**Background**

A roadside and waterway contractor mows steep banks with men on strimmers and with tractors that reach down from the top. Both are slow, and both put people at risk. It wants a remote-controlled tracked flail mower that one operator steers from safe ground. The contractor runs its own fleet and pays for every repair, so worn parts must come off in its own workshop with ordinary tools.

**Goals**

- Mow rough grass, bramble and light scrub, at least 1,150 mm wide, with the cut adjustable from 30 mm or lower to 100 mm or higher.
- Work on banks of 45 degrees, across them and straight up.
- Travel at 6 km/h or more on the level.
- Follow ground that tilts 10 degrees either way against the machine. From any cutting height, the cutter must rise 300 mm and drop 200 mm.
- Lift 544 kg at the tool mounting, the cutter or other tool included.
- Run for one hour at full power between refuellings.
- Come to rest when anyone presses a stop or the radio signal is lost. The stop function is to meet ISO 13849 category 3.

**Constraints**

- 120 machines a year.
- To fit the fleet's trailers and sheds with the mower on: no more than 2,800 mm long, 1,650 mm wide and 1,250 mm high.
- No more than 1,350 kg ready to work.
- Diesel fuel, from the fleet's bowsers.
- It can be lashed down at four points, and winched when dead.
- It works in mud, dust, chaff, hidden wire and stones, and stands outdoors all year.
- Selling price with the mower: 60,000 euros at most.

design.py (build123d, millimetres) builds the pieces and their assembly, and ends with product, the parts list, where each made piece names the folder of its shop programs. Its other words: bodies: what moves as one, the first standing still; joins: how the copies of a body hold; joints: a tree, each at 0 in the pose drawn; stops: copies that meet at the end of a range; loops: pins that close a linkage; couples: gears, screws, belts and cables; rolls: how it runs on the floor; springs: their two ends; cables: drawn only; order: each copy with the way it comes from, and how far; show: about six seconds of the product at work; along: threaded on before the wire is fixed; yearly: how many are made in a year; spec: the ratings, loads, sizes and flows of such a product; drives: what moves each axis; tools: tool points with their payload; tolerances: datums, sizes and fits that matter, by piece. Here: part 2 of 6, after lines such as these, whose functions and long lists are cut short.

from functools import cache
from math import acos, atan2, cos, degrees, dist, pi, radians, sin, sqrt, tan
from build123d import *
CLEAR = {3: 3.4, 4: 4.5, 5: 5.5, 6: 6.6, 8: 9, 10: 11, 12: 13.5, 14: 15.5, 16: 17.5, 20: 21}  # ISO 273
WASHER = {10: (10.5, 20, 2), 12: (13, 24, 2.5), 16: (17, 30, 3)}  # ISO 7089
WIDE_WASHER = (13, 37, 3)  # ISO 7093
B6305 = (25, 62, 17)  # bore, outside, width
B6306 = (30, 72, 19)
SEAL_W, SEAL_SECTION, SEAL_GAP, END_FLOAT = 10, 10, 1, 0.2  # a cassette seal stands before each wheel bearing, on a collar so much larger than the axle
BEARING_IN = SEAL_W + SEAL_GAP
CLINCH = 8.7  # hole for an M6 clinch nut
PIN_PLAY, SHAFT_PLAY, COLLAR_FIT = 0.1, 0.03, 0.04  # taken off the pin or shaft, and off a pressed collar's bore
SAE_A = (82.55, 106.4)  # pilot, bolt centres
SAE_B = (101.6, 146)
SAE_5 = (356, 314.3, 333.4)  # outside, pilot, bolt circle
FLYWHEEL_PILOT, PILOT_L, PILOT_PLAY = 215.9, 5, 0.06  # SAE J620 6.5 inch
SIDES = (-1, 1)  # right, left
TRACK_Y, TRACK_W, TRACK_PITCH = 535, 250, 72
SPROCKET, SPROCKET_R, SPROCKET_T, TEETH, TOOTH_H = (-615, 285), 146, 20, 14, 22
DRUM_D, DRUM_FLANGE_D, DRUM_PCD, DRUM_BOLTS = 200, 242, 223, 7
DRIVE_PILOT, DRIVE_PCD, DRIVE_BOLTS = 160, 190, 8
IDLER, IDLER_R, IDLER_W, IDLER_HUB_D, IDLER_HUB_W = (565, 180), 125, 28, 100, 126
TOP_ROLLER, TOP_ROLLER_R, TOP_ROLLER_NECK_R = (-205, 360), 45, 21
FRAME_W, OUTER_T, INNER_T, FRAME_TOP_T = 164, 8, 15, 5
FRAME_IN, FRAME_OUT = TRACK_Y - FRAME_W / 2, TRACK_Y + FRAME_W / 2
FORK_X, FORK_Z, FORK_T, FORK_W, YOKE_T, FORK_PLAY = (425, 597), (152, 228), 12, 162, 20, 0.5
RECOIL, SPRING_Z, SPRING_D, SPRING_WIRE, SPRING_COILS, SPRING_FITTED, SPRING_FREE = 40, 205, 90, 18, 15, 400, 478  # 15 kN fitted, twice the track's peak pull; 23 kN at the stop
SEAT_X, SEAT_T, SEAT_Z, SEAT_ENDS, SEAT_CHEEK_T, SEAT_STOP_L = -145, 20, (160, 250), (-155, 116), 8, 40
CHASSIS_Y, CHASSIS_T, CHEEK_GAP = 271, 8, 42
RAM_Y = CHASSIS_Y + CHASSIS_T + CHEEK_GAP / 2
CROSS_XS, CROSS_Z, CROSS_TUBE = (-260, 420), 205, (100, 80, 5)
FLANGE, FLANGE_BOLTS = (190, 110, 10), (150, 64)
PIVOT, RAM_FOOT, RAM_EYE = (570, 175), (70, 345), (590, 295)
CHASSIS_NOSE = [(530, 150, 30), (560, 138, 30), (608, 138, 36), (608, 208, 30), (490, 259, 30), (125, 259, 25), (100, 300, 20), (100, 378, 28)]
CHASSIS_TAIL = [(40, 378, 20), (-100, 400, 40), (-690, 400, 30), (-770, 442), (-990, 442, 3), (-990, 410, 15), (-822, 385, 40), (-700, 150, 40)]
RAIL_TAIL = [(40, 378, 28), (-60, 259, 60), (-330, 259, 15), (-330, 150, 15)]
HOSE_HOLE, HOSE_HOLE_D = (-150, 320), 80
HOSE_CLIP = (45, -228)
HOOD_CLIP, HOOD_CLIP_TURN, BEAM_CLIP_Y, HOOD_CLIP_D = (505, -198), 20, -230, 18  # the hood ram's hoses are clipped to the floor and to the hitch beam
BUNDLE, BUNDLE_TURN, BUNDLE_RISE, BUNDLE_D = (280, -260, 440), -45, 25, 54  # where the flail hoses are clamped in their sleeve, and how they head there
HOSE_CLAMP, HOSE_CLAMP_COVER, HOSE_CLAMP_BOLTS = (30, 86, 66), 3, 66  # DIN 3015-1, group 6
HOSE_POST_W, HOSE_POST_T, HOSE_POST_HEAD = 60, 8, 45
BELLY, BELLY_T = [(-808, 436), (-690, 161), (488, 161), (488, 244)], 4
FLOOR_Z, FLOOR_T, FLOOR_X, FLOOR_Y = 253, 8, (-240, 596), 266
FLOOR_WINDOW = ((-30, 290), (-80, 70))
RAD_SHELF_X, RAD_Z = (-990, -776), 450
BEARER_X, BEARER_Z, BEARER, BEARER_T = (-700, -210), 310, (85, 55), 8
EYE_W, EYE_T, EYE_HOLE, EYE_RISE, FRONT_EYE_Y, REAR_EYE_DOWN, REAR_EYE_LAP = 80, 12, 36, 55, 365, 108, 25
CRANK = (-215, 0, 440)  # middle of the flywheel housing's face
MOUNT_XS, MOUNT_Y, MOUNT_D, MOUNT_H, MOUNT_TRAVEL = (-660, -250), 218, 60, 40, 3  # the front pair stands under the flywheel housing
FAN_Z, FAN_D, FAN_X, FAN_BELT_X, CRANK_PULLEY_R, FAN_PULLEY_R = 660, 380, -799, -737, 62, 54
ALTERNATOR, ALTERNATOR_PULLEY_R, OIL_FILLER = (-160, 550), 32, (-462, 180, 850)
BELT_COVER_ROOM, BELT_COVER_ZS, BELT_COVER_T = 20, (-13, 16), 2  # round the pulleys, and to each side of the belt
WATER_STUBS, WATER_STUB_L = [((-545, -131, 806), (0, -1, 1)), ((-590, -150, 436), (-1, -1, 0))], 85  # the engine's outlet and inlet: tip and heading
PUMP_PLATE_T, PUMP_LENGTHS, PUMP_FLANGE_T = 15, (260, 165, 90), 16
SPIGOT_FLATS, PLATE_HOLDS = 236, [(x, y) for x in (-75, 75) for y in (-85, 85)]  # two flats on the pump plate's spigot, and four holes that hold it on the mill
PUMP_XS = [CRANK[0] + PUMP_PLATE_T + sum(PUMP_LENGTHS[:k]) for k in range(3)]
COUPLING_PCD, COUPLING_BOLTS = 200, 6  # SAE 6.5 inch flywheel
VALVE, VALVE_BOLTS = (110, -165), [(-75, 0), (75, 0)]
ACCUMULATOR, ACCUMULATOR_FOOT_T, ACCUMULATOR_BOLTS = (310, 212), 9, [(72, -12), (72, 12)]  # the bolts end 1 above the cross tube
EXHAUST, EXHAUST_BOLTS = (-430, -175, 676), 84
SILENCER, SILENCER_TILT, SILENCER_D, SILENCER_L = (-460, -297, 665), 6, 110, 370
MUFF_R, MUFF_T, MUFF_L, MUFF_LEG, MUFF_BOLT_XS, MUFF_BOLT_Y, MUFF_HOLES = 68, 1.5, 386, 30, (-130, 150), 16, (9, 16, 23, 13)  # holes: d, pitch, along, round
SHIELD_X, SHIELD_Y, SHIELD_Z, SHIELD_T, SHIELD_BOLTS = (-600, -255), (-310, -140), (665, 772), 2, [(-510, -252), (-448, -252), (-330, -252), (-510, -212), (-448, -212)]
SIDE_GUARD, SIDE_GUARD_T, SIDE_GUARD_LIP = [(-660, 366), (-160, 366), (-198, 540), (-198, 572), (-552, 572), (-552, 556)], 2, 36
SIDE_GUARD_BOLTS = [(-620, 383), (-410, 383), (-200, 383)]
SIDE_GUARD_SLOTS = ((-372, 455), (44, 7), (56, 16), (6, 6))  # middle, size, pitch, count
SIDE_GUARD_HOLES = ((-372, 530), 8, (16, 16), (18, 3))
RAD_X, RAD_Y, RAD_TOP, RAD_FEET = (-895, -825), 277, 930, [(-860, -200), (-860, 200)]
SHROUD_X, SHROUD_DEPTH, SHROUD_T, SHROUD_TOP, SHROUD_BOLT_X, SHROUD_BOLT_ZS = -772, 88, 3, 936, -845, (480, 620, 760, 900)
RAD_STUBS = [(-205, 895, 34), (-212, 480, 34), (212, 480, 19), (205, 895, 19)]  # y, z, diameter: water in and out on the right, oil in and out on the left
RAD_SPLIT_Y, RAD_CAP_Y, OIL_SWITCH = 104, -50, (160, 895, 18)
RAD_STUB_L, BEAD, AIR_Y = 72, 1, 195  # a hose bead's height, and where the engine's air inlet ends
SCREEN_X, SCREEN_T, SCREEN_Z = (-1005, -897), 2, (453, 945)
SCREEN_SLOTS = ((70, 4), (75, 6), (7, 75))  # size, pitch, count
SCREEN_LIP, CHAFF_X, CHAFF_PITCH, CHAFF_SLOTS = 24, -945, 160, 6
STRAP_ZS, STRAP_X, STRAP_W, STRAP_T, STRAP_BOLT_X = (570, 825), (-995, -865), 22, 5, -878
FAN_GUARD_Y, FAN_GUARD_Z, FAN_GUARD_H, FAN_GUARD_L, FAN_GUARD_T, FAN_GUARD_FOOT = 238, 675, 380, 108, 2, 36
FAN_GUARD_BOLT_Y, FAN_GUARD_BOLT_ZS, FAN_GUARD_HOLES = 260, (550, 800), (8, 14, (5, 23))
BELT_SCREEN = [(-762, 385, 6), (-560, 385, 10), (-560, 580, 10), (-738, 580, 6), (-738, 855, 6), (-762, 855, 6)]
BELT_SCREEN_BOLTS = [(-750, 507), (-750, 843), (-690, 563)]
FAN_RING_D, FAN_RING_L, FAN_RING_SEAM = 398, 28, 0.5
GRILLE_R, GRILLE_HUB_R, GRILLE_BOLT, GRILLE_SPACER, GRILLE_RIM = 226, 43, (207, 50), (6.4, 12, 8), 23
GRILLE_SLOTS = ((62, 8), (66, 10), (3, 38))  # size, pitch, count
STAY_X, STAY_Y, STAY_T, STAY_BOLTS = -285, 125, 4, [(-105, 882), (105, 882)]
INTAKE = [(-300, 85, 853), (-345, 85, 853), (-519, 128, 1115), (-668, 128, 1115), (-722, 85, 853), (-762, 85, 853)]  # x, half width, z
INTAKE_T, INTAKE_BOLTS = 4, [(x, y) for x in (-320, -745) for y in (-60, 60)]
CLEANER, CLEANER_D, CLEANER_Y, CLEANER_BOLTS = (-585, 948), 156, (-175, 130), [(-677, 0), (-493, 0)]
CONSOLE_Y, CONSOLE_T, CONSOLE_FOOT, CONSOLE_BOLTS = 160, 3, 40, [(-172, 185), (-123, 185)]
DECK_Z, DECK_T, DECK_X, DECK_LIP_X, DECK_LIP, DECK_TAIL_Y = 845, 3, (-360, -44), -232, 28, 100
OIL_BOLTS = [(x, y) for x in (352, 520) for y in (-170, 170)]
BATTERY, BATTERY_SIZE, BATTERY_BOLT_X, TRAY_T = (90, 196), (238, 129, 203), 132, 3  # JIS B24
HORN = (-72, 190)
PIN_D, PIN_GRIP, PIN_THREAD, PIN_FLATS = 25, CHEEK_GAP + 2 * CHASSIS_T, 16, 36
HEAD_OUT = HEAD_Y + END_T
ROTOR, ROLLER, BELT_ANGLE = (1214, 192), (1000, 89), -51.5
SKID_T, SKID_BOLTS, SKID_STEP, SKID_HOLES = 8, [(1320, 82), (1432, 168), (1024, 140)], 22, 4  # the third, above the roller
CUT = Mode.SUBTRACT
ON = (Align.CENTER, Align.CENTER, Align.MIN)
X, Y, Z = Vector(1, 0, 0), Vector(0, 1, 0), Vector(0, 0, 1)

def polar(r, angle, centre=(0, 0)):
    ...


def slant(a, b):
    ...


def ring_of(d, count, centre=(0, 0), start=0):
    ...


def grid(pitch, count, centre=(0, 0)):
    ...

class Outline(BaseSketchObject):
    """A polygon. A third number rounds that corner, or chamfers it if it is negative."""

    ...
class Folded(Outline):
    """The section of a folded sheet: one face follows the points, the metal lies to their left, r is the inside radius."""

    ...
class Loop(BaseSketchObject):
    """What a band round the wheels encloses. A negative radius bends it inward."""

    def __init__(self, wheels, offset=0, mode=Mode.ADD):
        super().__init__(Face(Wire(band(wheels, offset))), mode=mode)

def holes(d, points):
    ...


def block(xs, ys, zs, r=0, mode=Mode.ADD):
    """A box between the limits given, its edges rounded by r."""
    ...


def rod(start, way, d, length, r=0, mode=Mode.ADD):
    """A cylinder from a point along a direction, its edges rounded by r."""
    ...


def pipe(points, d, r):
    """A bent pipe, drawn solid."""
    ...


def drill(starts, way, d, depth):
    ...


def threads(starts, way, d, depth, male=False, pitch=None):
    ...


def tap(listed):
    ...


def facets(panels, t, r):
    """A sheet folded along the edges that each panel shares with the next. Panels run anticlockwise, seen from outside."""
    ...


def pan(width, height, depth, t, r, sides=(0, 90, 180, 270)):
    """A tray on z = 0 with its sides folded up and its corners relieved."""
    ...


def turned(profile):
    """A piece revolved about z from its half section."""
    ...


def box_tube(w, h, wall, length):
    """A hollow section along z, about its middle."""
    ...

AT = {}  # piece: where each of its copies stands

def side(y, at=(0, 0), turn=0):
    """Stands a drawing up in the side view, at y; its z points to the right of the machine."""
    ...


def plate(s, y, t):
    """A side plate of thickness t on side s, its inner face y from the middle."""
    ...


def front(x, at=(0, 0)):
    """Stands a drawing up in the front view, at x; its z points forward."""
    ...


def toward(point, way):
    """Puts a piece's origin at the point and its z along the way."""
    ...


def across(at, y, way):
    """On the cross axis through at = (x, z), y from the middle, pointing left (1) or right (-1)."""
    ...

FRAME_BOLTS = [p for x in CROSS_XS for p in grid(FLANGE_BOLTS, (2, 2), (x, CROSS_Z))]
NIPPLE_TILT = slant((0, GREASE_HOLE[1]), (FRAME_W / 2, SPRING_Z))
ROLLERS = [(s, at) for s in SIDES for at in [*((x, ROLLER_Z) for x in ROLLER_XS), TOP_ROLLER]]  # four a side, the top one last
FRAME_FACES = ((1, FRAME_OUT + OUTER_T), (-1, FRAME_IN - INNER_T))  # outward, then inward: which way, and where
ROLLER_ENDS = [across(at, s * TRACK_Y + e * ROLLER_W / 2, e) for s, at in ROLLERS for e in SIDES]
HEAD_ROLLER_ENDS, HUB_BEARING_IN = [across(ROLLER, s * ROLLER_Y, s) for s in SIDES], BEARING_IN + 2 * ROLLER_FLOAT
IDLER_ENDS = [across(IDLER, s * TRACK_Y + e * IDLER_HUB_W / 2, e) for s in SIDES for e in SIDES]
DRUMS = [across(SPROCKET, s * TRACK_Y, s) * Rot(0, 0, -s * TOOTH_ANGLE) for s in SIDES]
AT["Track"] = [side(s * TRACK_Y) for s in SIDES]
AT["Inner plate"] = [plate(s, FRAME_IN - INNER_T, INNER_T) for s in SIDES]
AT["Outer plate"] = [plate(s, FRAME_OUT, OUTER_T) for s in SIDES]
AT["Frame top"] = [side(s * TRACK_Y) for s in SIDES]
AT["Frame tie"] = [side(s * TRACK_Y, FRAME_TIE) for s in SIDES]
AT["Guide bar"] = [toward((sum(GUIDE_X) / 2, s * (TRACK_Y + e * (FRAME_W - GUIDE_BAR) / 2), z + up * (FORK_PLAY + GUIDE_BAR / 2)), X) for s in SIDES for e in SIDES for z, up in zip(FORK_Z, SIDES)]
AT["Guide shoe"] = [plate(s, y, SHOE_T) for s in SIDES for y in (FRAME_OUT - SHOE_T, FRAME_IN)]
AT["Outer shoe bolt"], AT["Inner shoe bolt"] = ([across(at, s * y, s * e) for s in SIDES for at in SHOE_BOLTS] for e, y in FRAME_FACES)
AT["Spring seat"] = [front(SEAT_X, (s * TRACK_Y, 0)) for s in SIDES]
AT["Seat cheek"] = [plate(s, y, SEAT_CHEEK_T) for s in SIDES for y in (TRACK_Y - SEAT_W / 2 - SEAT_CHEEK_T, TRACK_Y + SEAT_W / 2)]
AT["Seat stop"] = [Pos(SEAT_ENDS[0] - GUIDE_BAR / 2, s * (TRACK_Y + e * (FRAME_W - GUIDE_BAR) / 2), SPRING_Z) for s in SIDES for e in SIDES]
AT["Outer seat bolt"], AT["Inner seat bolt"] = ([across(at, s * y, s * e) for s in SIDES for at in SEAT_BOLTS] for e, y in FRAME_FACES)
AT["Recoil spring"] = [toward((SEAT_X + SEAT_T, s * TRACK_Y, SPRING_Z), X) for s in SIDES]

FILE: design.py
AT["Track adjuster"] = AT["Adjuster ram"] = [Pos(SEAT_X + SEAT_T, s * TRACK_Y, SPRING_Z) * Rot(90 + s * (90 - NIPPLE_TILT), 0, 0) for s in SIDES]
AT["Preload nut"] = [toward((SEAT_X, s * TRACK_Y, SPRING_Z), -X) for s in SIDES]
AT["Fork yoke"] = [front(FORK_X[0] - YOKE_T, (s * TRACK_Y, 0)) for s in SIDES]
AT["Fork cheek"] = [plate(s, y, FORK_T) for s in SIDES for y in (TRACK_Y - FORK_W / 2, TRACK_Y + FORK_W / 2 - FORK_T)]
AT["Yoke bolt"] = [toward((FORK_X[0], s * TRACK_Y, SPRING_Z), X) for s in SIDES]
AT["Idler"] = AT["Idler axle"] = [across(IDLER, s * TRACK_Y, s) for s in SIDES]
AT["Idler bearing inner"] = AT["Idler bearing outer"] = [p * Pos(0, 0, -BEARING_IN - B6306[2]) for p in IDLER_ENDS]
AT["Idler spacer"], AT["Roller spacer"] = ([p * Pos(0, 0, END_FLOAT - BEARING_IN) for p in ends] for ends in (IDLER_ENDS, ROLLER_ENDS))
AT["Idler seal"], AT["Wheel seal"] = ([p * Pos(0, 0, -SEAL_W) for p in ends] for ends in (IDLER_ENDS, ROLLER_ENDS + HEAD_ROLLER_ENDS))
AT["Axle set screw"] = [toward((IDLER[0], s * (TRACK_Y + e * (FORK_W - FORK_T) / 2), IDLER[1] - (B6306[0] - SHAFT_PLAY) / 2 - 12), -Z) for s in SIDES for e in SIDES]
AT["Bottom roller"] = [across(at, s * TRACK_Y, s) for s, at in ROLLERS if at != TOP_ROLLER]
AT["Top roller"] = [across(TOP_ROLLER, s * TRACK_Y, s) for s in SIDES]
AT["Roller axle"] = [across(at, s * TRACK_Y, s) for s, at in ROLLERS]
AT["Wheel bearing inner"] = AT["Wheel bearing outer"] = [p * Pos(0, 0, -inset - B6305[2]) for ends, inset in ((ROLLER_ENDS, BEARING_IN), (HEAD_ROLLER_ENDS, HUB_BEARING_IN)) for p in ends]
AT["Axle washer"] = [across(at, s * y, s * e) for s, at in ROLLERS for e, y in FRAME_FACES] + [across(ROLLER, s * (HEAD_OUT + SKID_T), s) for s in SIDES]
AT["Axle bolt"] = [p * Pos(0, 0, WIDE_WASHER[2]) for p in AT["Axle washer"]]
AT["Drive motor"] = [across(SPROCKET, s * FRAME_IN, s) for s in SIDES]
AT["Drive bolt"] = [across(at, s * (FRAME_IN - INNER_T), -s) for s in SIDES for at in ring_of(DRIVE_PCD, DRIVE_BOLTS, SPROCKET, 22.5)]
AT["Drive drum"] = AT["Sprocket"] = DRUMS
AT["Sprocket screw"] = [p * Pos(x, y, SPROCKET_T / 2) for p in DRUMS for x, y in ring_of(DRUM_PCD, DRUM_BOLTS)]
AT["Frame washer"] = [across(at, s * (FRAME_IN - INNER_T - FLANGE[2]), -s) for s in SIDES for at in FRAME_BOLTS]
AT["Frame bolt"] = [p * Pos(0, 0, WASHER[12][2]) for p in AT["Frame washer"]]

# ================================================================ Chassis


def chassis_holes():
    holes(PIN_D, [PIVOT, RAM_FOOT])
    with Locations(*((x, CROSS_Z) for x in CROSS_XS)):
        RectangleRounded(CROSS_TUBE[0] + 0.3, CROSS_TUBE[1] + 0.3, 2 * CROSS_TUBE[2], mode=CUT)


def make_chassis_side():
    with BuildPart() as piece:
        with BuildSketch():
            Outline(CHASSIS_NOSE + CHASSIS_TAIL)
            chassis_holes()
            holes(HOSE_HOLE_D, [HOSE_HOLE])
            holes(8, SIDE_GUARD_BOLTS)
        extrude(amount=CHASSIS_T)
    return piece.part


def make_ram_rail():
    """The outer cheek of the lift pivot and of the ram's foot."""
    with BuildPart() as piece:
        with BuildSketch():
            Outline(CHASSIS_NOSE + RAIL_TAIL)
            chassis_holes()
        extrude(amount=CHASSIS_T)
    return piece.part


def make_cross_tube():
    return box_tube(*CROSS_TUBE, 2 * (FRAME_IN - INNER_T - FLANGE[2]))


def make_tube_flange():
    with BuildPart() as flange:
        with BuildSketch():
            RectangleRounded(*FLANGE[:2], 12)
            holes(CLEAR[12], grid(FLANGE_BOLTS, (2, 2)))
            Circle(10, mode=CUT)  # vent
        extrude(amount=FLANGE[2])
    return flange.part


def make_belly_pan():
    with BuildPart() as belly:
        with BuildSketch():
            Folded(BELLY, BELLY_T, 6)
        extrude(amount=CHASSIS_Y, both=True)
        drill([(-500, BELLY[1][1], 0)], Y, 80, BELLY_T)  # under the sump's plug
        drill([(x, BELLY[1][1], y) for x in (-630, -100, 300) for y in (-220, 220)], Y, 25, BELLY_T)  # drains
    return belly.part


BATTERY_BOLTS = [(BATTERY[0] + s * BATTERY_BOLT_X, BATTERY[1]) for s in SIDES]
CONSOLE_FEET = [(x, s * y) for s in SIDES for x, y in CONSOLE_BOLTS]
VALVE_FEET = [(VALVE[0] + x, VALVE[1] + y) for x, y in VALVE_BOLTS]
ACCUMULATOR_FEET = [(ACCUMULATOR[0] + x, ACCUMULATOR[1] + y) for x, y in ACCUMULATOR_BOLTS]


def make_floor_plate():
    (x0, x1), (wx, wy) = FLOOR_X, FLOOR_WINDOW
    with BuildPart() as floor:
        with BuildSketch():
            Outline([(x0, -FLOOR_Y, 15), (460, -FLOOR_Y, 30), (x1, -170, 20), (x1, 170, 20), (460, FLOOR_Y, 30), (x0, FLOOR_Y, 15)])
            Outline([(wx[0], wy[0], 25), (wx[1], wy[0], 25), (wx[1], wy[1], 25), (wx[0], wy[1], 25)], mode=CUT)
            holes(8, [*CONSOLE_FEET, *VALVE_FEET, *ACCUMULATOR_FEET, *BATTERY_BOLTS, *OIL_BOLTS, HORN])
            holes(6, [HOSE_CLIP, HOOD_CLIP])
        extrude(amount=FLOOR_T)
    return floor.part


def make_radiator_shelf():
    with BuildPart() as shelf:
        with BuildSketch():
            with Locations((sum(RAD_SHELF_X) / 2, 0)):
                RectangleRounded(RAD_SHELF_X[1] - RAD_SHELF_X[0], 2 * (CHASSIS_Y + CHASSIS_T), 6)
            holes(CLEAR[10], RAD_FEET)
            with Locations(*grid((0, CHAFF_PITCH), (1, 3), (CHAFF_X, 0))):
                SlotOverall(120, 44, rotation=90, mode=CUT)  # chaff falls out
        extrude(amount=FLOOR_T)
    return shelf.part


def make_engine_bearer():
    """An angle: x points inward from the chassis side, z runs along the machine."""
    with BuildPart() as bearer:
        with BuildSketch():
            Folded([(BEARER[0], 0), (0, 0), (0, -BEARER[1])], BEARER_T, 15)
        extrude(amount=(BEARER_X[1] - BEARER_X[0]) / 2, both=True)
        drill([(CHASSIS_Y - MOUNT_Y, 0, x - sum(BEARER_X) / 2) for x in MOUNT_XS], -Y, CLEAR[10], BEARER_T)
    return bearer.part


def make_lashing_eye():
    """For the trailer's straps, a winch hook, or slings on a spreader; drawn from the middle of its foot."""
    half = EYE_W / 2
    with BuildPart() as eye:
        with BuildSketch():
            Outline([(-half, 0), (half, 0), (half, EYE_RISE + half, half - 2), (-half, EYE_RISE + half, half - 2)])
            holes(EYE_HOLE, [(0, EYE_RISE)])
        extrude(amount=EYE_T / 2, both=True)
    return eye.part


def make_hose_post():
    """Stands on the floor plate and carries the flail hoses' clamp; drawn from the clamp's middle."""
    half, foot = HOSE_POST_W / 2, FLOOR_Z - BUNDLE[2]
    with BuildPart() as post:
        with BuildSketch():
            Outline([(-half, foot), (half, foot), (half, HOSE_POST_HEAD, 10), (-half, HOSE_POST_HEAD, 10)])
            holes(6, ring_of(HOSE_CLAMP_BOLTS, 2, start=90 + BUNDLE_RISE))
        extrude(amount=HOSE_POST_T)
    return post.part


def make_hose_clamp():
    """Both halves and the cover plate, drawn from the middle of its foot; the hoses run along x."""
    width, length, height = HOSE_CLAMP
    with BuildPart() as clamp:
        with BuildSketch():
            RectangleRounded(width, length, 4)
            holes(CLEAR[6], ring_of(HOSE_CLAMP_BOLTS, 2, start=90))
        extrude(amount=height + HOSE_CLAMP_COVER)
        drill([(-width / 2, 0, height / 2)], X, BUNDLE_D, width)
    return clamp.part


def make_grommet():
    r, t = HOSE_HOLE_D / 2, CHASSIS_T / 2
    return turned([(r - 4, -t - 3, 2), (r + 4, -t - 3, 1), (r + 4, -t), (r, -t), (r, t), (r + 4, t), (r + 4, t + 3, 1), (r - 4, t + 3, 2)])


TAIL_SLOPE = slant(*CHASSIS_TAIL[-2:])
AT["Grommet"] = [side(s * (CHASSIS_Y + CHASSIS_T / 2), HOSE_HOLE) for s in SIDES]
AT["Lashing eye"] = [*(side(s * FRONT_EYE_Y, (CROSS_XS[1], CROSS_Z + CROSS_TUBE[1] / 2)) for s in SIDES),
                     *(side(s * (CHASSIS_Y + CHASSIS_T + EYE_T / 2), polar(REAR_EYE_DOWN, TAIL_SLOPE, CHASSIS_TAIL[-2]), TAIL_SLOPE + 180) * Pos(0, -REAR_EYE_LAP) for s in SIDES)]
AT["Hose post"] = [Pos(*BUNDLE) * Rot(0, 0, BUNDLE_TURN) * side(HOSE_CLAMP[2] / 2 + HOSE_POST_T)]
AT["Hose clamp"] = [AT["Hose post"][0] * Pos(0, 0, HOSE_POST_T) * Rot(0, 0, BUNDLE_RISE)]
AT["Hose clamp bolt"] = [AT["Hose clamp"][0] * Pos(x, y, HOSE_CLAMP[2] + HOSE_CLAMP_COVER) for x, y in ring_of(HOSE_CLAMP_BOLTS, 2, start=90)]
AT["Chassis side"] = [plate(s, CHASSIS_Y, CHASSIS_T) for s in SIDES]
AT["Ram rail"] = [plate(s, RAM_Y + CHEEK_GAP / 2, CHASSIS_T) for s in SIDES]
AT["Cross tube"] = [side(0, (x, CROSS_Z)) for x in CROSS_XS]
AT["Tube flange"] = [across((x, CROSS_Z), s * (FRAME_IN - INNER_T), -s) for s in SIDES for x in CROSS_XS]
AT["Belly pan"] = [side(0)]
AT["Floor plate"] = [Pos(0, 0, FLOOR_Z - FLOOR_T)]
AT["Radiator shelf"] = [Pos(0, 0, RAD_Z - FLOOR_T)]
AT["Engine bearer"] = [Location(Plane((sum(BEARER_X) / 2, s * CHASSIS_Y, BEARER_Z), x_dir=-Y * s, z_dir=-X * s)) for s in SIDES]


# ================================================================ Engine, pumps and valves
# The engine's pieces are drawn from the middle of its flywheel housing's face.

ENGINE = Pos(*CRANK)
FAN_RISE, BELT_BACK = FAN_Z - CRANK[2], FAN_BELT_X - CRANK[0]
ALTERNATOR_AT = (ALTERNATOR[0], ALTERNATOR[1] - CRANK[2])
ENGINE_FEET = [(x - CRANK[0], s * MOUNT_Y, BEARER_Z + MOUNT_H - CRANK[2]) for s in SIDES for x in MOUNT_XS]
MANIFOLD = Vector(EXHAUST) - Vector(CRANK)
ENGINE_TAPS = threads([(0, y, z) for y, z in ring_of(SAE_5[2], 8, start=22.5)], -X, 10, 22) + threads([MANIFOLD + X * s * EXHAUST_BOLTS / 2 for s in SIDES], Y, 8, 20)
FLYWHEEL_X = -45
FLYWHEEL_TAPS = threads([(FLYWHEEL_X, y, z) for y, z in ring_of(COUPLING_PCD, COUPLING_BOLTS)], -X, 8, 20)


def hose_stub(tip, way, d, length):
    """A pipe that ends at the tip, with a bead for its hose."""
    tip, way = Vector(tip), Vector(way).normalized()
    rod(tip, -way, d, length)
    rod(tip - way, -way, d + 2 * BEAD, 3, BEAD)


def make_engine():  # its small pipes, linkages and fittings are left off
    """Three cylinders in line, 1.6 litres, with an SAE 5 flywheel housing."""
    with BuildPart() as engine:
        block((-500, -110), (-105, 105), (-100, 250), 14)  # crankcase
        block((-450, -130), (-125, 125), (-225, -90), 25)  # sump
        block((-490, -122), (-100, 100), (240, 330), 8)  # head
        block((-480, -135), (-70, 70), (315, 372), 20)  # rocker cover
        block((-506, -470), (-125, 175), (-85, 150), 12)  # timing case
        rod((-115, 0, 0), X, SAE_5[0], 115, 3)
        for x in (-410, -305, -200):
            block((x - 5, x + 5), (-113, 113), (-80, 230), 3)  # ribs
            rod((x, -95, 280), -Y, 46, 45)  # exhaust ports
            rod((x, 86, 325), Z, 18, 42, 3)  # injectors
            rod((x / 3 - 290, 150, 180), Z, 16, 30)  # delivery valves
        rod((-435, -135, 280), X, 52, 260, 12)  # exhaust manifold
        block((MANIFOLD.X - 56, MANIFOLD.X + 56), (MANIFOLD.Y, -115), (MANIFOLD.Z - 30, MANIFOLD.Z + 55), 5)
        block((-440, -170), (95, 160), (255, 315), 18)  # inlet manifold
        pipe([(-370, 150, 285), (-370, AIR_Y, 285), (-370, AIR_Y, 345)], 50, 30)  # air inlet
        block((-475, -320), (100, 185), (70, 185), 12)  # injection pump
        rod((-322, 150, 130), X, 42, 70, 4)  # fuel actuator
        rod((-230, 100, 10), Y, 82, 105, 12)  # oil filter
        rod((-330, -158, 40), X, 88, 220, 8)  # starter
        rod((-250, -150, 102), X, 48, 135, 5)
        rod((-495, *ALTERNATOR_AT), X, 118, 125, 18)  # alternator; it swings to tension the belt
        rod((-495, *ALTERNATOR_AT), X, 17.1, 40, mode=CUT)
        rod((-310, 100, 20), Y, 22, 36, 3)  # oil pressure switch
        rod((-470, 95, 290), Y, 18, 27, 3)  # water temperature sender
        rod((-512, 0, FAN_RISE), X, 96, 30, 4)  # water pump
        rod((-545, 0, FAN_RISE), X, 30, 40)
        rod((WATER_STUBS[0][0][0] - CRANK[0], -88, 300), Z, 52, 44, 4)  # thermostat
        for (tip, way), (_, _, d) in zip(WATER_STUBS, RAD_STUBS):
            hose_stub(Vector(tip) - Vector(CRANK), way, d, WATER_STUB_L)
        neck = Vector(OIL_FILLER) - Vector(CRANK)
        pipe([(neck.X, 40, 348), (neck.X, neck.Y, 348), neck], 34, 35)  # the oil filler's neck, which ends in the open, left of the intake hood
        rod(neck - Z, Z, 48, 21, 4)
        for x, y, z in ENGINE_FEET:
            block((x - 32, x + 32), (0, y * 1.15), (z, z + 10), 2)
            block((x - 32, x - 24), (0, y * 0.9), (z + 5, z + 50), 2)
        rod((-100, 0, 0), X, SAE_5[1], 100, mode=CUT)
        drill(ENGINE_FEET, Z, CLEAR[10], 10)
        drill([(-520, 0, 0)], X, 50.2, 430)
        tap(ENGINE_TAPS)
    return engine.part


def fan_pulley(r, x):
    """The corners of a pulley's rim, with a flat-bottomed groove for the fan belt."""
    return [(x + 9, r + 7), (x + 6, r + 7), (x + 6, r), (x - 6, r), (x - 6, r + 7), (x - 9, r + 7)]


def make_crankshaft():
    with BuildPart() as crank:
        with BuildSketch():
            Outline([(FLYWHEEL_X, 0), (FLYWHEEL_X, FLYWHEEL_PILOT / 2), (FLYWHEEL_X + PILOT_L, FLYWHEEL_PILOT / 2, -0.5), (FLYWHEEL_X + PILOT_L, 148, -3), (-99.8, 148, -3),
                     (-99.8, 25), (-506.2, 25), (-506.2, 40), (BELT_BACK + 9, 40), *fan_pulley(CRANK_PULLEY_R, BELT_BACK), (BELT_BACK - 9, 0)])
        revolve(axis=Axis.X)
        tap(FLYWHEEL_TAPS)
    return crank.part


def make_fan():
    """Seven blades on the water pump's pulley. It turns with the crank, positive about x, and draws air forward through the chaff screen and the cores."""
    blade_x = FAN_X - CRANK[0]
    with BuildPart() as blade:
        with BuildSketch(Plane.XY.offset(55)):
            Rectangle(3, 56, rotation=-28)
        with BuildSketch(Plane.XY.offset(FAN_D / 2 - 6)):
            Rectangle(3, 90, rotation=-17)
        loft(ruled=True)
    with BuildPart() as fan:
        with BuildSketch():
            Outline([(-545.2, 0), (-545.2, 15.1), (-512.2, 15.1), (-512.2, 30), (BELT_BACK + 9, 30), *fan_pulley(FAN_PULLEY_R, BELT_BACK), (BELT_BACK - 9, 32), (blade_x + 16, 32), (blade_x + 16, 68, 4), (blade_x - 16, 68, 4), (blade_x - 16, 0)])
        revolve(axis=Axis.X)
        add([Rot(360 * k / 7, 0, 0) * Pos(blade_x, 0, 0) * blade.part for k in range(7)])
    return fan.part


def make_alternator_pulley():
    with BuildPart() as pulley:
        with BuildSketch():
            Outline([(-455.2, 0), (-455.2, 8.5), (-495.2, 8.5), (-495.2, 14), (BELT_BACK + 9, 14), *fan_pulley(ALTERNATOR_PULLEY_R, BELT_BACK), (BELT_BACK - 9, 0)])
        revolve(axis=Axis.X)
    return pulley.part


FAN_WHEELS = [((0, 0), CRANK_PULLEY_R), (ALTERNATOR_AT, ALTERNATOR_PULLEY_R), ((0, FAN_RISE), FAN_PULLEY_R)]


def make_fan_belt():
    with BuildPart() as belt:
        with BuildSketch():
            Loop(FAN_WHEELS, 7)
            Loop(FAN_WHEELS, mode=CUT)
        extrude(amount=5.5, both=True)
    return belt.part


def make_fan_belt_cover():  # its two halves and their screws are drawn as one
    """Shuts in the belt and its three pulleys. It is screwed to the timing case, and moves with the engine; drawn from the middle of the belt."""
    (z0, z1), t = BELT_COVER_ZS, BELT_COVER_T
    with BuildPart() as cover:
        with BuildSketch(Plane.XY.offset(z0)):
            Loop(FAN_WHEELS, BELT_COVER_ROOM + t)
        extrude(amount=z1 - z0)
        with BuildSketch(Plane.XY.offset(z0 + t)):
            Loop(FAN_WHEELS, BELT_COVER_ROOM)
        extrude(amount=z1 - z0 - 2 * t, mode=CUT)
        for (at, _), d in zip(FAN_WHEELS, (84, 44, 98)):
            drill([(*at, z1)], -Z, d, t)
        drill([(0, FAN_RISE, z0)], Z, 70, t)
        for y in (-80, 20):
            rod((y, FAN_RISE / 2, z0), Z, 16, z1 - z0)  # screw bosses
    return cover.part


MOUNT_THREADS = threads([(0, 0, MOUNT_H)], -Z, 10, 18) + threads([(0, 0, 0)], -Z, 10, 22, male=True)


def make_engine_mount():
    """A rubber cone between a steel cup and a cap, which snub its travel in every direction."""
    r, rim = MOUNT_D / 2, MOUNT_H - 12 - MOUNT_TRAVEL
    with BuildPart() as mount:
        add(turned([(0, -22), (5, -22, -0.6), (5, 0), (r, 0), (r, rim, -1), (r - 8, rim), (r - 8, rim + MOUNT_TRAVEL), (r, rim + MOUNT_TRAVEL), (r, MOUNT_H, 3), (0, MOUNT_H)]))
        tap(MOUNT_THREADS)
    return mount.part


def spline():
    """SAE B spline, 13 teeth of 16/32 pitch."""
    Outline([polar(11 if k % 2 else 9.3, 360 * k / 26) for k in range(26)])


def make_coupling():
    """A flexible disc, centred in the flywheel's recess, with a splined hub."""
    r = (FLYWHEEL_PILOT - PILOT_PLAY) / 2
    with BuildPart() as coupling:
        add(turned([(0, 0), (r, 0, -0.5), (r, 8), (84, 8), (80, 22, 4), (30, 22), (30, 40, -2), (0, 40)]))
        drill([(x, y, 0) for x, y in ring_of(COUPLING_PCD, COUPLING_BOLTS)], Z, CLEAR[8], 8)
        with BuildSketch(Plane.XY.offset(8)):
            spline()
        extrude(amount=32, mode=CUT)
    return coupling.part


SPIGOT_D, PUMP_BORE = SAE_5[1] - PILOT_PLAY, SAE_B[0] + 0.04


def pump_plate_blank(t):
    with BuildPart() as piece:
        with BuildSketch():
            Circle(SAE_5[0] / 2)
            Circle(PUMP_BORE / 2, mode=CUT)
            holes(CLEAR[10], ring_of(SAE_5[2], 8, start=22.5))
            holes(12, ring_of(SAE_B[1], 2))
            holes(CLEAR[6], PLATE_HOLDS)
        extrude(amount=t)
    return piece.part


def make_pump_plate():
    """SAE J617 No. 5 housing to SAE B pump, drawn from the pump's face. Its spigot centres the pumps on the crankshaft."""
    with BuildPart() as piece:
        add(pump_plate_blank(PUMP_PLATE_T + PILOT_L))
        with BuildSketch(Plane.XY.offset(PUMP_PLATE_T)):
            Circle(SPIGOT_D / 2)
            Rectangle(SPIGOT_FLATS, SAE_5[0], mode=Mode.INTERSECT)
        spigot = extrude(amount=PILOT_L, mode=Mode.PRIVATE)
        add(spigot + Cylinder(SAE_5[0], PUMP_PLATE_T, align=ON, mode=Mode.PRIVATE), mode=Mode.INTERSECT)
    return piece.part


def two_bolt_flange(face, z, t, hole=None):
    """SAE J744 two-bolt flange, its ears along x."""
    pilot, centres = face
    with BuildSketch(Plane.XY.offset(z)) as flange:
        Loop([((-centres / 2, 0), 14), ((0, 0), pilot / 2 + 7), ((centres / 2, 0), 14), ((0, 0), pilot / 2 + 7)])
        if hole:
            holes(hole, ring_of(centres, 2))
    return extrude(flange.sketch, amount=t, mode=Mode.PRIVATE)


def pad_taps(face, length, d):
    return threads([(x, y, length) for x, y in ring_of(face[1], 2)], -Z, d, 22)


def piston_pump(length, half, pad, pad_bolt, sections, drains):
    """A closed-circuit pump along z, with two proportional coils and a pair of ports to each section, case drains, an inlet below, and a pad for the next pump."""
    with BuildPart() as pump:
        add(two_bolt_flange(SAE_B, 0, PUMP_FLANGE_T, CLEAR[12]))
        rod((0, 0, -9), Z, SAE_B[0], 9)
        block((-half, half), (-60, 60), (PUMP_FLANGE_T - 4, length - 18), 12)
        for z in sections:
            block((-half - 14, half + 14), (-52, 20), (z - 24, z + 24), 5)
            block((-30, 30), (50, 70), (z - 20, z + 20), 3)
            rod((-72, 52, z), X, 34, 144, 3)
            for y in (-32, 0):
                rod((-half - 26, y, z), X, 26, 2 * half + 52)
        for z in drains:
            rod((-half - 12, -36, z), X, 18, 2 * half + 24)
        rod((0, -55, drains[0] + 20), -Y, 30, 20)
        add(two_bolt_flange(pad, length - 22, 22))
        rod((0, 0, length), -Z, pad[0] + 0.05, 10, mode=CUT)
        tap(pad_taps(pad, length, pad_bolt))
    return pump.part


TRACK_SECTIONS, FLAIL_SECTIONS, TRACK_DRAINS, FLAIL_DRAINS, CHARGE_PORT = (135, 195), (95,), (90, 230), (45, 132), 55
CASE_OUTLET = (-34, -65, 90)


def make_track_pump():
    with BuildPart() as pump:
        add(piston_pump(PUMP_LENGTHS[0], 54, SAE_B, 12, TRACK_SECTIONS, TRACK_DRAINS))
        rod((0, -36, CHARGE_PORT), -X, 18, 66)  # charge pressure, 20 bar
        drill([(0, 0, -9)], Z, 25.1, 70)
        drill([(0, 0, 19.9)], Z, 40.1, 15.2)
    return pump.part


def make_pump_shaft():
    with BuildPart() as shaft:
        rod((0, 0, -16), Z, 25, 76.8)
        rod((0, 0, 20), Z, 40, 15)  # the collar that its bearings hold
        with BuildSketch(Plane.XY.offset(-16)):
            spline()
        extrude(amount=-32)
    return shaft.part


def make_flail_pump():  # the splined through-drives from pump to pump are left undrawn
    with BuildPart() as pump:
        add(piston_pump(PUMP_LENGTHS[1], 54, SAE_A, 10, FLAIL_SECTIONS, FLAIL_DRAINS))
        rod((CASE_OUTLET[0], -50, CASE_OUTLET[2]), -Y, 26, -50 - CASE_OUTLET[1])  # all the case oil leaves here
    return pump.part


def make_gear_pump():
    with BuildPart() as pump:
        add(two_bolt_flange(SAE_A, 0, 13, CLEAR[10]))
        rod((0, 0, -6), Z, SAE_A[0], 6)
        block((-38, 38), (-62, 42), (10, PUMP_LENGTHS[2]), 12)
        rod((-52, -28, 58), X, 28, 104)
    return pump.part

def make_valve_block():
    """Three open-centre solenoid spools (spare, lift, hood) with load-holding valves. The pumps' case oil joins their return in its tank gallery.
    The float valve joins the lift rams' lifting side to the accumulator and their other side to that gallery.
    The track pump's charge pressure has its own inlet: it fills the accumulator through a restrictor, and feeds the brake release valve, which vents the brakes when its coil is off."""
    with BuildPart() as valve:
        block((-88, 88), (-30, 30), (0, 8), 2)
        block((-58, 58), (-38, 38), (4, 70), 3)
        for x in (-40, 0, 40):
            block((x - 18, x + 18), (-24, 24), (68, 112), 3)
            rod((x, -68, 92), Y, 33, 136, 4)
            for z in (24, 52):
                rod((x, -48, z), Y, 17, 96)
        rod((40, 30, 52), Y, 26, 18)  # inlet for the case oil, over the accumulator's port
        for y in (-26, 26):
            rod((-50, y, 58), -X, 14, 16)  # brake ports
            rod((50, y, 54), X, 26, 50, 3)  # coils of the float and brake release valves
        rod((-50, 26, 28), -X, 14, 16)  # charge inlet
        drill([(x, y, 0) for x, y in VALVE_BOLTS], Z, CLEAR[8], 8)
    return valve.part


ACCUMULATOR_PORT = (0, -30, 19)


def make_accumulator():
    """In float it holds the lift rams at the charge pressure, so that they hand over half the head's weight from its roller to the nose of the tracks."""
    with BuildPart() as unit:
        block((-24, 86), (-24, 24), (0, ACCUMULATOR_FOOT_T), 2)
        block((-20, 20), (-20, 20), (4, 40), 3)
        rod(ACCUMULATOR_PORT, Y, 17, 15)
        add(turned([(0, 36), (18, 36), (18, 46), (53, 46, 34), (53, 150, 38), (14, 150), (14, 166, 3), (0, 166)]))
        drill([(x, y, 0) for x, y in ACCUMULATOR_BOLTS], Z, CLEAR[8], ACCUMULATOR_FOOT_T)
    return unit.part


MUFF = Pos(*SILENCER) * Rot(0, -SILENCER_TILT, 0)
MUFF_BOLTS = [MUFF * toward((x, MUFF_BOLT_Y, up * MUFF_R), Z * up) for up in SIDES for x in MUFF_BOLT_XS]
SHIELD_POSTS = [(x, y, SHIELD_Z[1] - SHIELD_T) for x, y in SHIELD_BOLTS]
SILENCER_TAPS = [t for p in MUFF_BOLTS for t in threads([(p * Pos(0, 0, -MUFF_T)).position], -p.z_axis.direction, 6, 12)] + threads(SHIELD_POSTS, -Z, 6, 14)


def make_silencer():
    way, flange = MUFF.x_axis.direction, Vector(EXHAUST)
    with BuildPart() as silencer:
        rod(MUFF.position - way * SILENCER_L / 2, way, SILENCER_D, SILENCER_L, 10)
        rod(MUFF.position + Vector(0, -22, -4), -way, 42, SILENCER_L / 2 + 62)  # tail pipe
        rod(MUFF.position + Vector(0, -22, -4) - way * SILENCER_L / 2, -way, 38, 70, mode=CUT)
        rod(flange, -Y, 44, 100)
        block((flange.X - 56, flange.X + 56), (flange.Y - 8, flange.Y), (flange.Z - 28, flange.Z + 28), 2)
        drill([flange + X * s * EXHAUST_BOLTS / 2 for s in SIDES], -Y, CLEAR[8], 8)
        for p in MUFF_BOLTS:
            rod((p * Pos(0, 0, -MUFF_T)).position, -p.z_axis.direction, 16, 24)
        for x, y, z in SHIELD_POSTS[:3]:
            rod((x, y, z), -Z, 14, 100)
        for x, y, z in SHIELD_POSTS[3:]:
            rod((x, y, z), -Z, 14, 24)
            block((x - 4, x + 4), (SHIELD_POSTS[0][1], y), (z - 22, z - 6))
        tap(SILENCER_TAPS)
    return silencer.part


def muff_holes():
    """Along the guard, and how many degrees above the horizontal."""
    _, pitch, along, around = MUFF_HOLES
    return grid((pitch, degrees(pitch / MUFF_R)), (along, around))


def muff_section(r):
    with BuildSketch() as section:
        Circle(r)
        split(bisect_by=Plane.YZ, keep=Keep.BOTTOM)
        Rectangle(MUFF_LEG, 2 * r, align=(Align.MIN, Align.CENTER))
    return section.sketch


def make_silencer_guard():
    """Perforated sheet, rolled to a U round the silencer."""
    with BuildPart() as guard:
        with BuildSketch(Plane.YZ):
            add(muff_section(MUFF_R))
            add(muff_section(MUFF_R - MUFF_T), mode=CUT)
        extrude(amount=MUFF_L / 2, both=True)
        drill([(x, MUFF_BOLT_Y, -MUFF_R) for x in MUFF_BOLT_XS], Z, CLEAR[6], 2 * MUFF_R)
        add([Solid.make_cylinder(MUFF_HOLES[0] / 2, MUFF_R + 1, Plane((x, 0, 0), z_dir=(0, *polar(1, 180 - a)))) for x, a in muff_holes()], mode=CUT)
    return guard.part


def make_guard_end():
    with BuildPart() as end:
        extrude(muff_section(MUFF_R), amount=MUFF_T)
    return end.part


def make_heat_shield():
    (x0, x1), (z0, z1) = SHIELD_X, SHIELD_Z
    with BuildPart() as shield:
        with BuildSketch(Plane.XZ.offset(-SHIELD_Y[1])):
            Folded([(x1, z0), (x1, z1), (x0, z1)], SHIELD_T, 3)
        extrude(amount=SHIELD_Y[1] - SHIELD_Y[0])
        drill(SHIELD_POSTS, Z, CLEAR[6], SHIELD_T)
    return shield.part


def make_right_side_guard():
    """Vented, over the starter and the alternator; its top edge is folded inward."""
    top, foot = SIDE_GUARD[3][1], SIDE_GUARD[0][1]
    middle, (length, width), pitch, count = SIDE_GUARD_SLOTS
    with BuildPart() as guard:
        with BuildSketch(Plane.YZ):
            Folded([(foot, SIDE_GUARD_T), (top, SIDE_GUARD_T), (top, -SIDE_GUARD_LIP)][::-1], SIDE_GUARD_T, 3)
        extrude(amount=1000, both=True)
        with BuildSketch():
            Outline(SIDE_GUARD)
        extrude(amount=2 * SIDE_GUARD_LIP, both=True, mode=Mode.INTERSECT)
        with BuildSketch():
            with Locations(*grid(pitch, count, middle)):
                SlotOverall(length, width)
            with Locations(*grid(*SIDE_GUARD_HOLES[2:], SIDE_GUARD_HOLES[0])):
                Circle(SIDE_GUARD_HOLES[1] / 2)
            with Locations(*SIDE_GUARD_BOLTS):
                Circle(CLEAR[8] / 2)
        extrude(amount=SIDE_GUARD_T, mode=CUT)
    return guard.part


def make_left_side_guard():
    with BuildPart() as guard:
        add(mirror(make_right_side_guard(), Plane.XY, mode=Mode.PRIVATE))
    return guard.part


PUMPS = [front(x, CRANK[1:]) for x in PUMP_XS]
AT["Engine"] = AT["Crankshaft"] = [ENGINE]
AT["Fan"] = [ENGINE * Pos(0, 0, FAN_RISE)]
AT["Alternator pulley"] = [ENGINE * Pos(0, *ALTERNATOR_AT)]
AT["Fan belt"] = AT["Fan belt cover"] = [front(FAN_BELT_X, CRANK[1:])]
AT["Engine mount"] = [Pos(x, s * MOUNT_Y, BEARER_Z) for s in SIDES for x in MOUNT_XS]
AT["Mount nut"] = [p * toward((0, 0, -BEARER_T), -Z) for p in AT["Engine mount"]]
AT["Mount bolt"] = [p * Pos(0, 0, MOUNT_H + 10) for p in AT["Engine mount"]]
AT["Coupling"] = [front(CRANK[0] + FLYWHEEL_X, CRANK[1:])]
AT["Coupling bolt"] = [AT["Coupling"][0] * Pos(x, y, 8) * Rot(0, 0, 30) for x, y in ring_of(COUPLING_PCD, COUPLING_BOLTS)]
AT["Pump plate"] = [PUMPS[0] * Rot(0, 180, 0)]
AT["Plate bolt"] = [PUMPS[0] * Pos(x, y) for x, y in ring_of(SAE_5[2], 8, start=22.5)]
AT["Track pump"] = AT["Pump shaft"] = PUMPS[:1]
AT["Flail pump"], AT["Gear pump"] = PUMPS[1:2], PUMPS[2:]
AT["Pump bolt"] = [p * Pos(x, y, PUMP_FLANGE_T) for p in PUMPS[:2] for x, y in ring_of(SAE_B[1], 2)]
AT["Gear pump bolt"] = [PUMPS[2] * Pos(x, y, 13) for x, y in ring_of(SAE_A[1], 2)]
AT["Valve block"] = [Pos(*VALVE, FLOOR_Z)]
AT["Valve bolt"] = [Pos(x, y, FLOOR_Z + 8) for x, y in VALVE_FEET]
AT["Accumulator"] = [Pos(*ACCUMULATOR, FLOOR_Z)]
AT["Accumulator bolt"] = [Pos(x, y, FLOOR_Z + ACCUMULATOR_FOOT_T) for x, y in ACCUMULATOR_FEET]
AT["Silencer"] = AT["Heat shield"] = [Pos()]
AT["Exhaust bolt"] = [toward(Vector(EXHAUST) + Vector(s * EXHAUST_BOLTS / 2, -8, 0), -Y) for s in SIDES]
AT["Silencer guard"] = [MUFF]
AT["Guard end"] = [MUFF * front(MUFF_L / 2)]
AT["Shield bolt"] = MUFF_BOLTS + [Pos(x, y, SHIELD_Z[1]) for x, y in SHIELD_BOLTS]
AT["Right side guard"], AT["Left side guard"] = ([side(s * (CHASSIS_Y + CHASSIS_T))] for s in SIDES)
AT["Side guard bolt"] = [across(at, s * (CHASSIS_Y + CHASSIS_T + SIDE_GUARD_T), s) for s in SIDES for at in SIDE_GUARD_BOLTS]

# ================================================================ Cooling pack and air intake

RAD_SIDE_BOLTS = [(SHROUD_BOLT_X, z) for z in SHROUD_BOLT_ZS] + [(STRAP_BOLT_X, z) for z in STRAP_ZS]
RAD_TAPS = threads([(x, y, RAD_Z) for x, y in RAD_FEET], Z, 10, 20) + [t for s in SIDES for t in threads([(x, s * RAD_Y, z) for x, z in RAD_SIDE_BOLTS], -Y * s, 6, 14)]
FAN_GUARD_BOLTS = [(s * FAN_GUARD_BOLT_Y, z) for s in SIDES for z in FAN_GUARD_BOLT_ZS]
GRILLE_BOLTS = [(s * GRILLE_BOLT[0], FAN_Z + up * GRILLE_BOLT[1]) for s in SIDES for up in SIDES]
SHROUD_NUTS = FAN_GUARD_BOLTS + GRILLE_BOLTS + STAY_BOLTS
SHROUD_Z = (RAD_Z + SHROUD_TOP) / 2


def make_radiator():  # the fins between its tubes are left off
    """The water core on the right and the oil core on the left, each with its own top and bottom tank, between side channels."""
    (x0, x1), core = RAD_X, (RAD_Z + 60, RAD_TOP - 60)
    with BuildPart() as radiator:
        block(RAD_X, (-RAD_Y, RAD_Y), (RAD_Z, RAD_TOP), 4)
        for xs in ((x0, x0 + 6), (x1 - 6, x1)):
            block(xs, (-RAD_Y + 25, RAD_Y - 25), core, mode=CUT)
        add([Solid.make_box(x1 - x0, 6, core[1] - core[0] - 10, Plane((x0, y - 3, core[0] + 5))) for y, _ in grid((16, 0), (31, 1))], mode=CUT)  # air ways
        for y, z, d in RAD_STUBS:
            hose_stub((x1 + RAD_STUB_L, y, z), X, d, RAD_STUB_L)
        rod((x1, *OIL_SWITCH[:2]), X, OIL_SWITCH[2], RAD_STUB_L)
        for zs in ((RAD_Z, core[0]), (core[1], RAD_TOP)):
            block(RAD_X, (RAD_SPLIT_Y - 1, RAD_SPLIT_Y + 1), zs, mode=CUT)  # between the tanks
        rod((x0 + 17, RAD_CAP_Y, RAD_TOP), Z, 30, 12)
        rod((x0 + 17, RAD_CAP_Y, RAD_TOP + 10), Z, 34, 12, 4)  # cap
        tap(RAD_TAPS)
    return radiator.part


def make_fan_shroud():
    """A tray that fits over the radiator; drawn from behind, so that its x is the machine's -y."""
    with BuildPart() as shroud:
        add(pan(2 * (RAD_Y + SHROUD_T), SHROUD_TOP - RAD_Z, SHROUD_DEPTH, SHROUD_T, 4, (0, 90, 180)))
        drill([(0, FAN_Z - SHROUD_Z, 0)], Z, FAN_RING_D, SHROUD_T)
        for y, z, d in [*RAD_STUBS, OIL_SWITCH]:
            drill([(-y, z - SHROUD_Z, 0)], Z, d + 12, SHROUD_T)
        drill([(-y, z - SHROUD_Z, 0) for y, z in SHROUD_NUTS], Z, CLINCH, SHROUD_T)
        drill([(-RAD_Y - SHROUD_T, z - SHROUD_Z, SHROUD_X - SHROUD_BOLT_X) for z in SHROUD_BOLT_ZS], X, CLEAR[6], 2 * (RAD_Y + SHROUD_T))
    return shroud.part


def make_fan_ring():
    """A rolled strip round the tips of the blades, with its seam on top."""
    with BuildPart() as ring:
        with BuildSketch():
            Circle(FAN_RING_D / 2 + SHROUD_T)
            Circle(FAN_RING_D / 2, mode=CUT)
            with Locations((0, FAN_RING_D / 2)):
                Rectangle(FAN_RING_SEAM, 4 * SHROUD_T, mode=CUT)
        extrude(amount=FAN_RING_L)
    return ring.part


def make_chaff_screen():
    """A lip on its top flange closes on the radiator's tank. Dust falls out through slots in its bottom flange, over those of the shelf."""
    (length, width), pitch, count = SCREEN_SLOTS
    height, depth, r = SCREEN_Z[1] - SCREEN_Z[0], SCREEN_X[1] - SCREEN_X[0], 3
    with BuildPart() as screen:
        add(pan(2 * RAD_Y, height, depth, SCREEN_T, r, (0, 180, 270)))
        with BuildSketch(Plane.YZ):
            Folded([(0, 0), (height / 2, 0), (height / 2, depth), (height / 2 - SCREEN_LIP, depth)], SCREEN_T, r)
        extrude(amount=RAD_Y - r - SCREEN_T - 1, both=True)
        with BuildSketch(Plane.XZ.offset(height / 2)):
            with Locations(*grid((CHAFF_PITCH, pitch[1]), (3, CHAFF_SLOTS), (0, CHAFF_X - SCREEN_X[0]))):
                SlotOverall(length, width)
        extrude(amount=-SCREEN_T, mode=CUT)
        with BuildSketch():
            with Locations(*grid(pitch, count)):
                SlotOverall(length, width)
        extrude(amount=SCREEN_T, mode=CUT)
    return screen.part


def make_screen_strap():
    with BuildPart() as strap:
        with BuildSketch():
            with Locations((sum(STRAP_X) / 2, 0)):
                SlotOverall(STRAP_X[1] - STRAP_X[0], STRAP_W)
            holes(CLEAR[6], [(STRAP_BOLT_X, 0)])
        extrude(amount=STRAP_T)
    return strap.part


def make_fan_guard():
    """An angle: x points forward from the shroud, y outward."""
    d, pitch, count = FAN_GUARD_HOLES
    with BuildPart() as guard:
        with BuildSketch():
            Folded([(0, FAN_GUARD_FOOT), (0, 0), (FAN_GUARD_L, 0)], FAN_GUARD_T, 3)
        extrude(amount=FAN_GUARD_H / 2, both=True)
        chamfer(edges().filter_by(Axis.Y).group_by(Axis.X)[-1], 22)
        drill([(x, 0, z) for x, z in grid((pitch, pitch), count, (FAN_GUARD_L / 2, 0))], Y, d, FAN_GUARD_T)
        drill([(x - SHROUD_X, 0, z - FAN_GUARD_Z) for x, z in BELT_SCREEN_BOLTS[:2]], Y, CLEAR[6], FAN_GUARD_T)  # the third bolt takes one of the vents
        drill([(0, FAN_GUARD_BOLT_Y - FAN_GUARD_Y, z - FAN_GUARD_Z) for z in FAN_GUARD_BOLT_ZS], X, CLEAR[6], FAN_GUARD_T)
    return guard.part


def make_belt_screen():
    """Closes the side of the engine bay between the fan guard, the chassis and the side guard."""
    with BuildPart() as screen:
        with BuildSketch():
            Outline(BELT_SCREEN)
            holes(CLEAR[6], BELT_SCREEN_BOLTS)
        extrude(amount=FAN_GUARD_T)
    return screen.part


def grille_slots():
    """Each slot's middle and length: the rows end on circles round the hub and inside the rim."""
    (length, width), pitch, count = GRILLE_SLOTS
    for x, y in grid(pitch, count, (count[0] * pitch[0] / 2 + 4, -1.5 * pitch[1])):
        start, end = (round(sqrt(max(0, r ** 2 - y ** 2))) for r in (GRILLE_HUB_R + 8, GRILLE_R - GRILLE_RIM))
        start, end = max(start, x - length / 2), min(end, x + length / 2)
        if end - start > 1.5 * width:
            yield ((start + end) / 2, y), end - start


def make_fan_grille():
    """Half of the finger guard that stands off the shroud's mouth, drawn from the fan's axis."""
    top, bottom = DECK_Z - FAN_Z - 1, RAD_Z - FAN_Z + 2
    with BuildPart() as grille:
        with BuildSketch():
            Circle(GRILLE_R)
            Outline([(0.5, bottom), (GRILLE_R + 1, bottom), (GRILLE_R + 1, top), (0.5, top)], mode=Mode.INTERSECT)
            Circle(GRILLE_HUB_R, mode=CUT)
            add([Pos(*middle) * SlotOverall(length, GRILLE_SLOTS[0][1], mode=Mode.PRIVATE) for middle, length in grille_slots()], mode=CUT)
            holes(CLEAR[6], [(GRILLE_BOLT[0], s * GRILLE_BOLT[1]) for s in SIDES])
        extrude(amount=FAN_GUARD_T / 2, both=True)
    return grille.part


STAY_TOP = DECK_Z + STAY_T


def make_cleaner_shelf():
    """Carries the air cleaner, and stays the radiator from the deck."""
    with BuildPart() as shelf:
        with BuildSketch(Plane.XZ):
            Folded([(SHROUD_X, STAY_BOLTS[0][1] + 15), (SHROUD_X, DECK_Z), (STAY_X, DECK_Z)], STAY_T, 5)
        extrude(amount=STAY_Y, both=True)
        chamfer(edges().filter_by(Axis.Z).group_by(Axis.X)[-1], 28)
        drill([(SHROUD_X, y, z) for y, z in STAY_BOLTS], X, CLEAR[6], STAY_T)
        drill([(x, y, DECK_Z) for x, y in CLEANER_BOLTS + INTAKE_BOLTS], Z, CLEAR[6], STAY_T)
    return shelf.part


def make_intake_hood():
    with BuildPart() as hood:
        add(facets([[(a[0], -a[1], a[2]), a, b, (b[0], -b[1], b[2])] for a, b in zip(INTAKE, INTAKE[1:])], INTAKE_T, 5))
        drill([(x, y, STAY_TOP) for x, y in INTAKE_BOLTS], Z, CLEAR[6], INTAKE_T)
    return hood.part


def make_air_cleaner():
    """Drawn from its own axis: body, stepped and ribbed end cap with dust valve, band and foot."""
    (y0, y1), drop = CLEANER_Y, STAY_TOP - CLEANER[1]
    with BuildPart() as cleaner:
        rod((0, y0 + 50, 0), Y, CLEANER_D - 10, y1 - y0 - 50, 10)
        for k in range(3):
            rod((0, y0 + 10 * k, 0), Y, CLEANER_D - 10 * (2 - k), 62 - 10 * k, 6)
        for x, z in ring_of(CLEANER_D - 4, 12, start=15):
            rod((x, y0 + 30, z), Y, 8, 28)
        rod((0, y0 + 56, 0), Y, CLEANER_D + 6, 10, 2)
        rod((0, -20, 0), Y, CLEANER_D - 2, 40)
        rod((0, y0 + 26, -60), -Z, 30, 42, 6)
        pipe([(0, y1 - 5, 0), (0, AIR_Y, 0), (0, AIR_Y, -70)], 50, 40)  # outlet
        rod((-30, 75, 0), Z, 52, 105)  # inlet
        block((-40, 40), (-20, 20), (drop, -60))
        block((-104, 104), (-20, 20), (drop, drop + 6))
        drill([(x - CLEANER[0], y, drop) for x, y in CLEANER_BOLTS], Z, CLEAR[6], 6)
    return cleaner.part


def make_cleaner_clip():
    """A wire toggle that lies across the cap's rim."""
    with BuildPart() as clip:
        with BuildSketch():
            SlotOverall(54, 22)
            SlotOverall(48, 16, mode=CUT)
            Rectangle(10, 20)
        extrude(amount=3)
    return clip.part


AT["Radiator"] = AT["Cleaner shelf"] = AT["Intake hood"] = [Pos()]
AT["Radiator bolt"] = [toward((x, y, RAD_Z - FLOOR_T), -Z) for x, y in RAD_FEET]
AT["Fan shroud"] = [Location(Plane((SHROUD_X, 0, SHROUD_Z), x_dir=-Y, z_dir=-X))]
AT["Fan ring"] = [front(SHROUD_X - SHROUD_T - FAN_RING_L, (0, FAN_Z))]
AT["Clinch nut"] = [toward((SHROUD_X - SHROUD_T, y, z), -X) for y, z in SHROUD_NUTS]
AT["Shroud bolt"] = [across((SHROUD_BOLT_X, z), s * (RAD_Y + SHROUD_T), s) for s in SIDES for z in SHROUD_BOLT_ZS]
AT["Chaff screen"] = [front(SCREEN_X[0], (0, sum(SCREEN_Z) / 2))]
AT["Screen strap"] = [across((0, z), s * RAD_Y, s) for s in SIDES for z in STRAP_ZS]
AT["Strap bolt"] = [across((STRAP_BOLT_X, z), s * (RAD_Y + STRAP_T), s) for s in SIDES for z in STRAP_ZS]
AT["Fan guard"] = [Pos(SHROUD_X, s * FAN_GUARD_Y, FAN_GUARD_Z) * Rot(90 - 90 * s, 0, 0) for s in SIDES]
AT["Fan guard bolt"] = [toward((SHROUD_X + FAN_GUARD_T, y, z), X) for y, z in FAN_GUARD_BOLTS]
AT["Belt screen"] = [plate(s, FAN_GUARD_Y + FAN_GUARD_T, FAN_GUARD_T) for s in SIDES]
AT["Screen bolt"] = [across(at, s * (FAN_GUARD_Y + 2 * FAN_GUARD_T), s) for s in SIDES for at in BELT_SCREEN_BOLTS]
AT["Screen nut"] = [across(at, s * FAN_GUARD_Y, -s) for s in SIDES for at in BELT_SCREEN_BOLTS]
AT["Grille spacer"] = [toward((SHROUD_X, y, z), X) for y, z in GRILLE_BOLTS]
AT["Grille bolt"] = [p * Pos(0, 0, GRILLE_SPACER[2] + FAN_GUARD_T) for p in AT["Grille spacer"]]
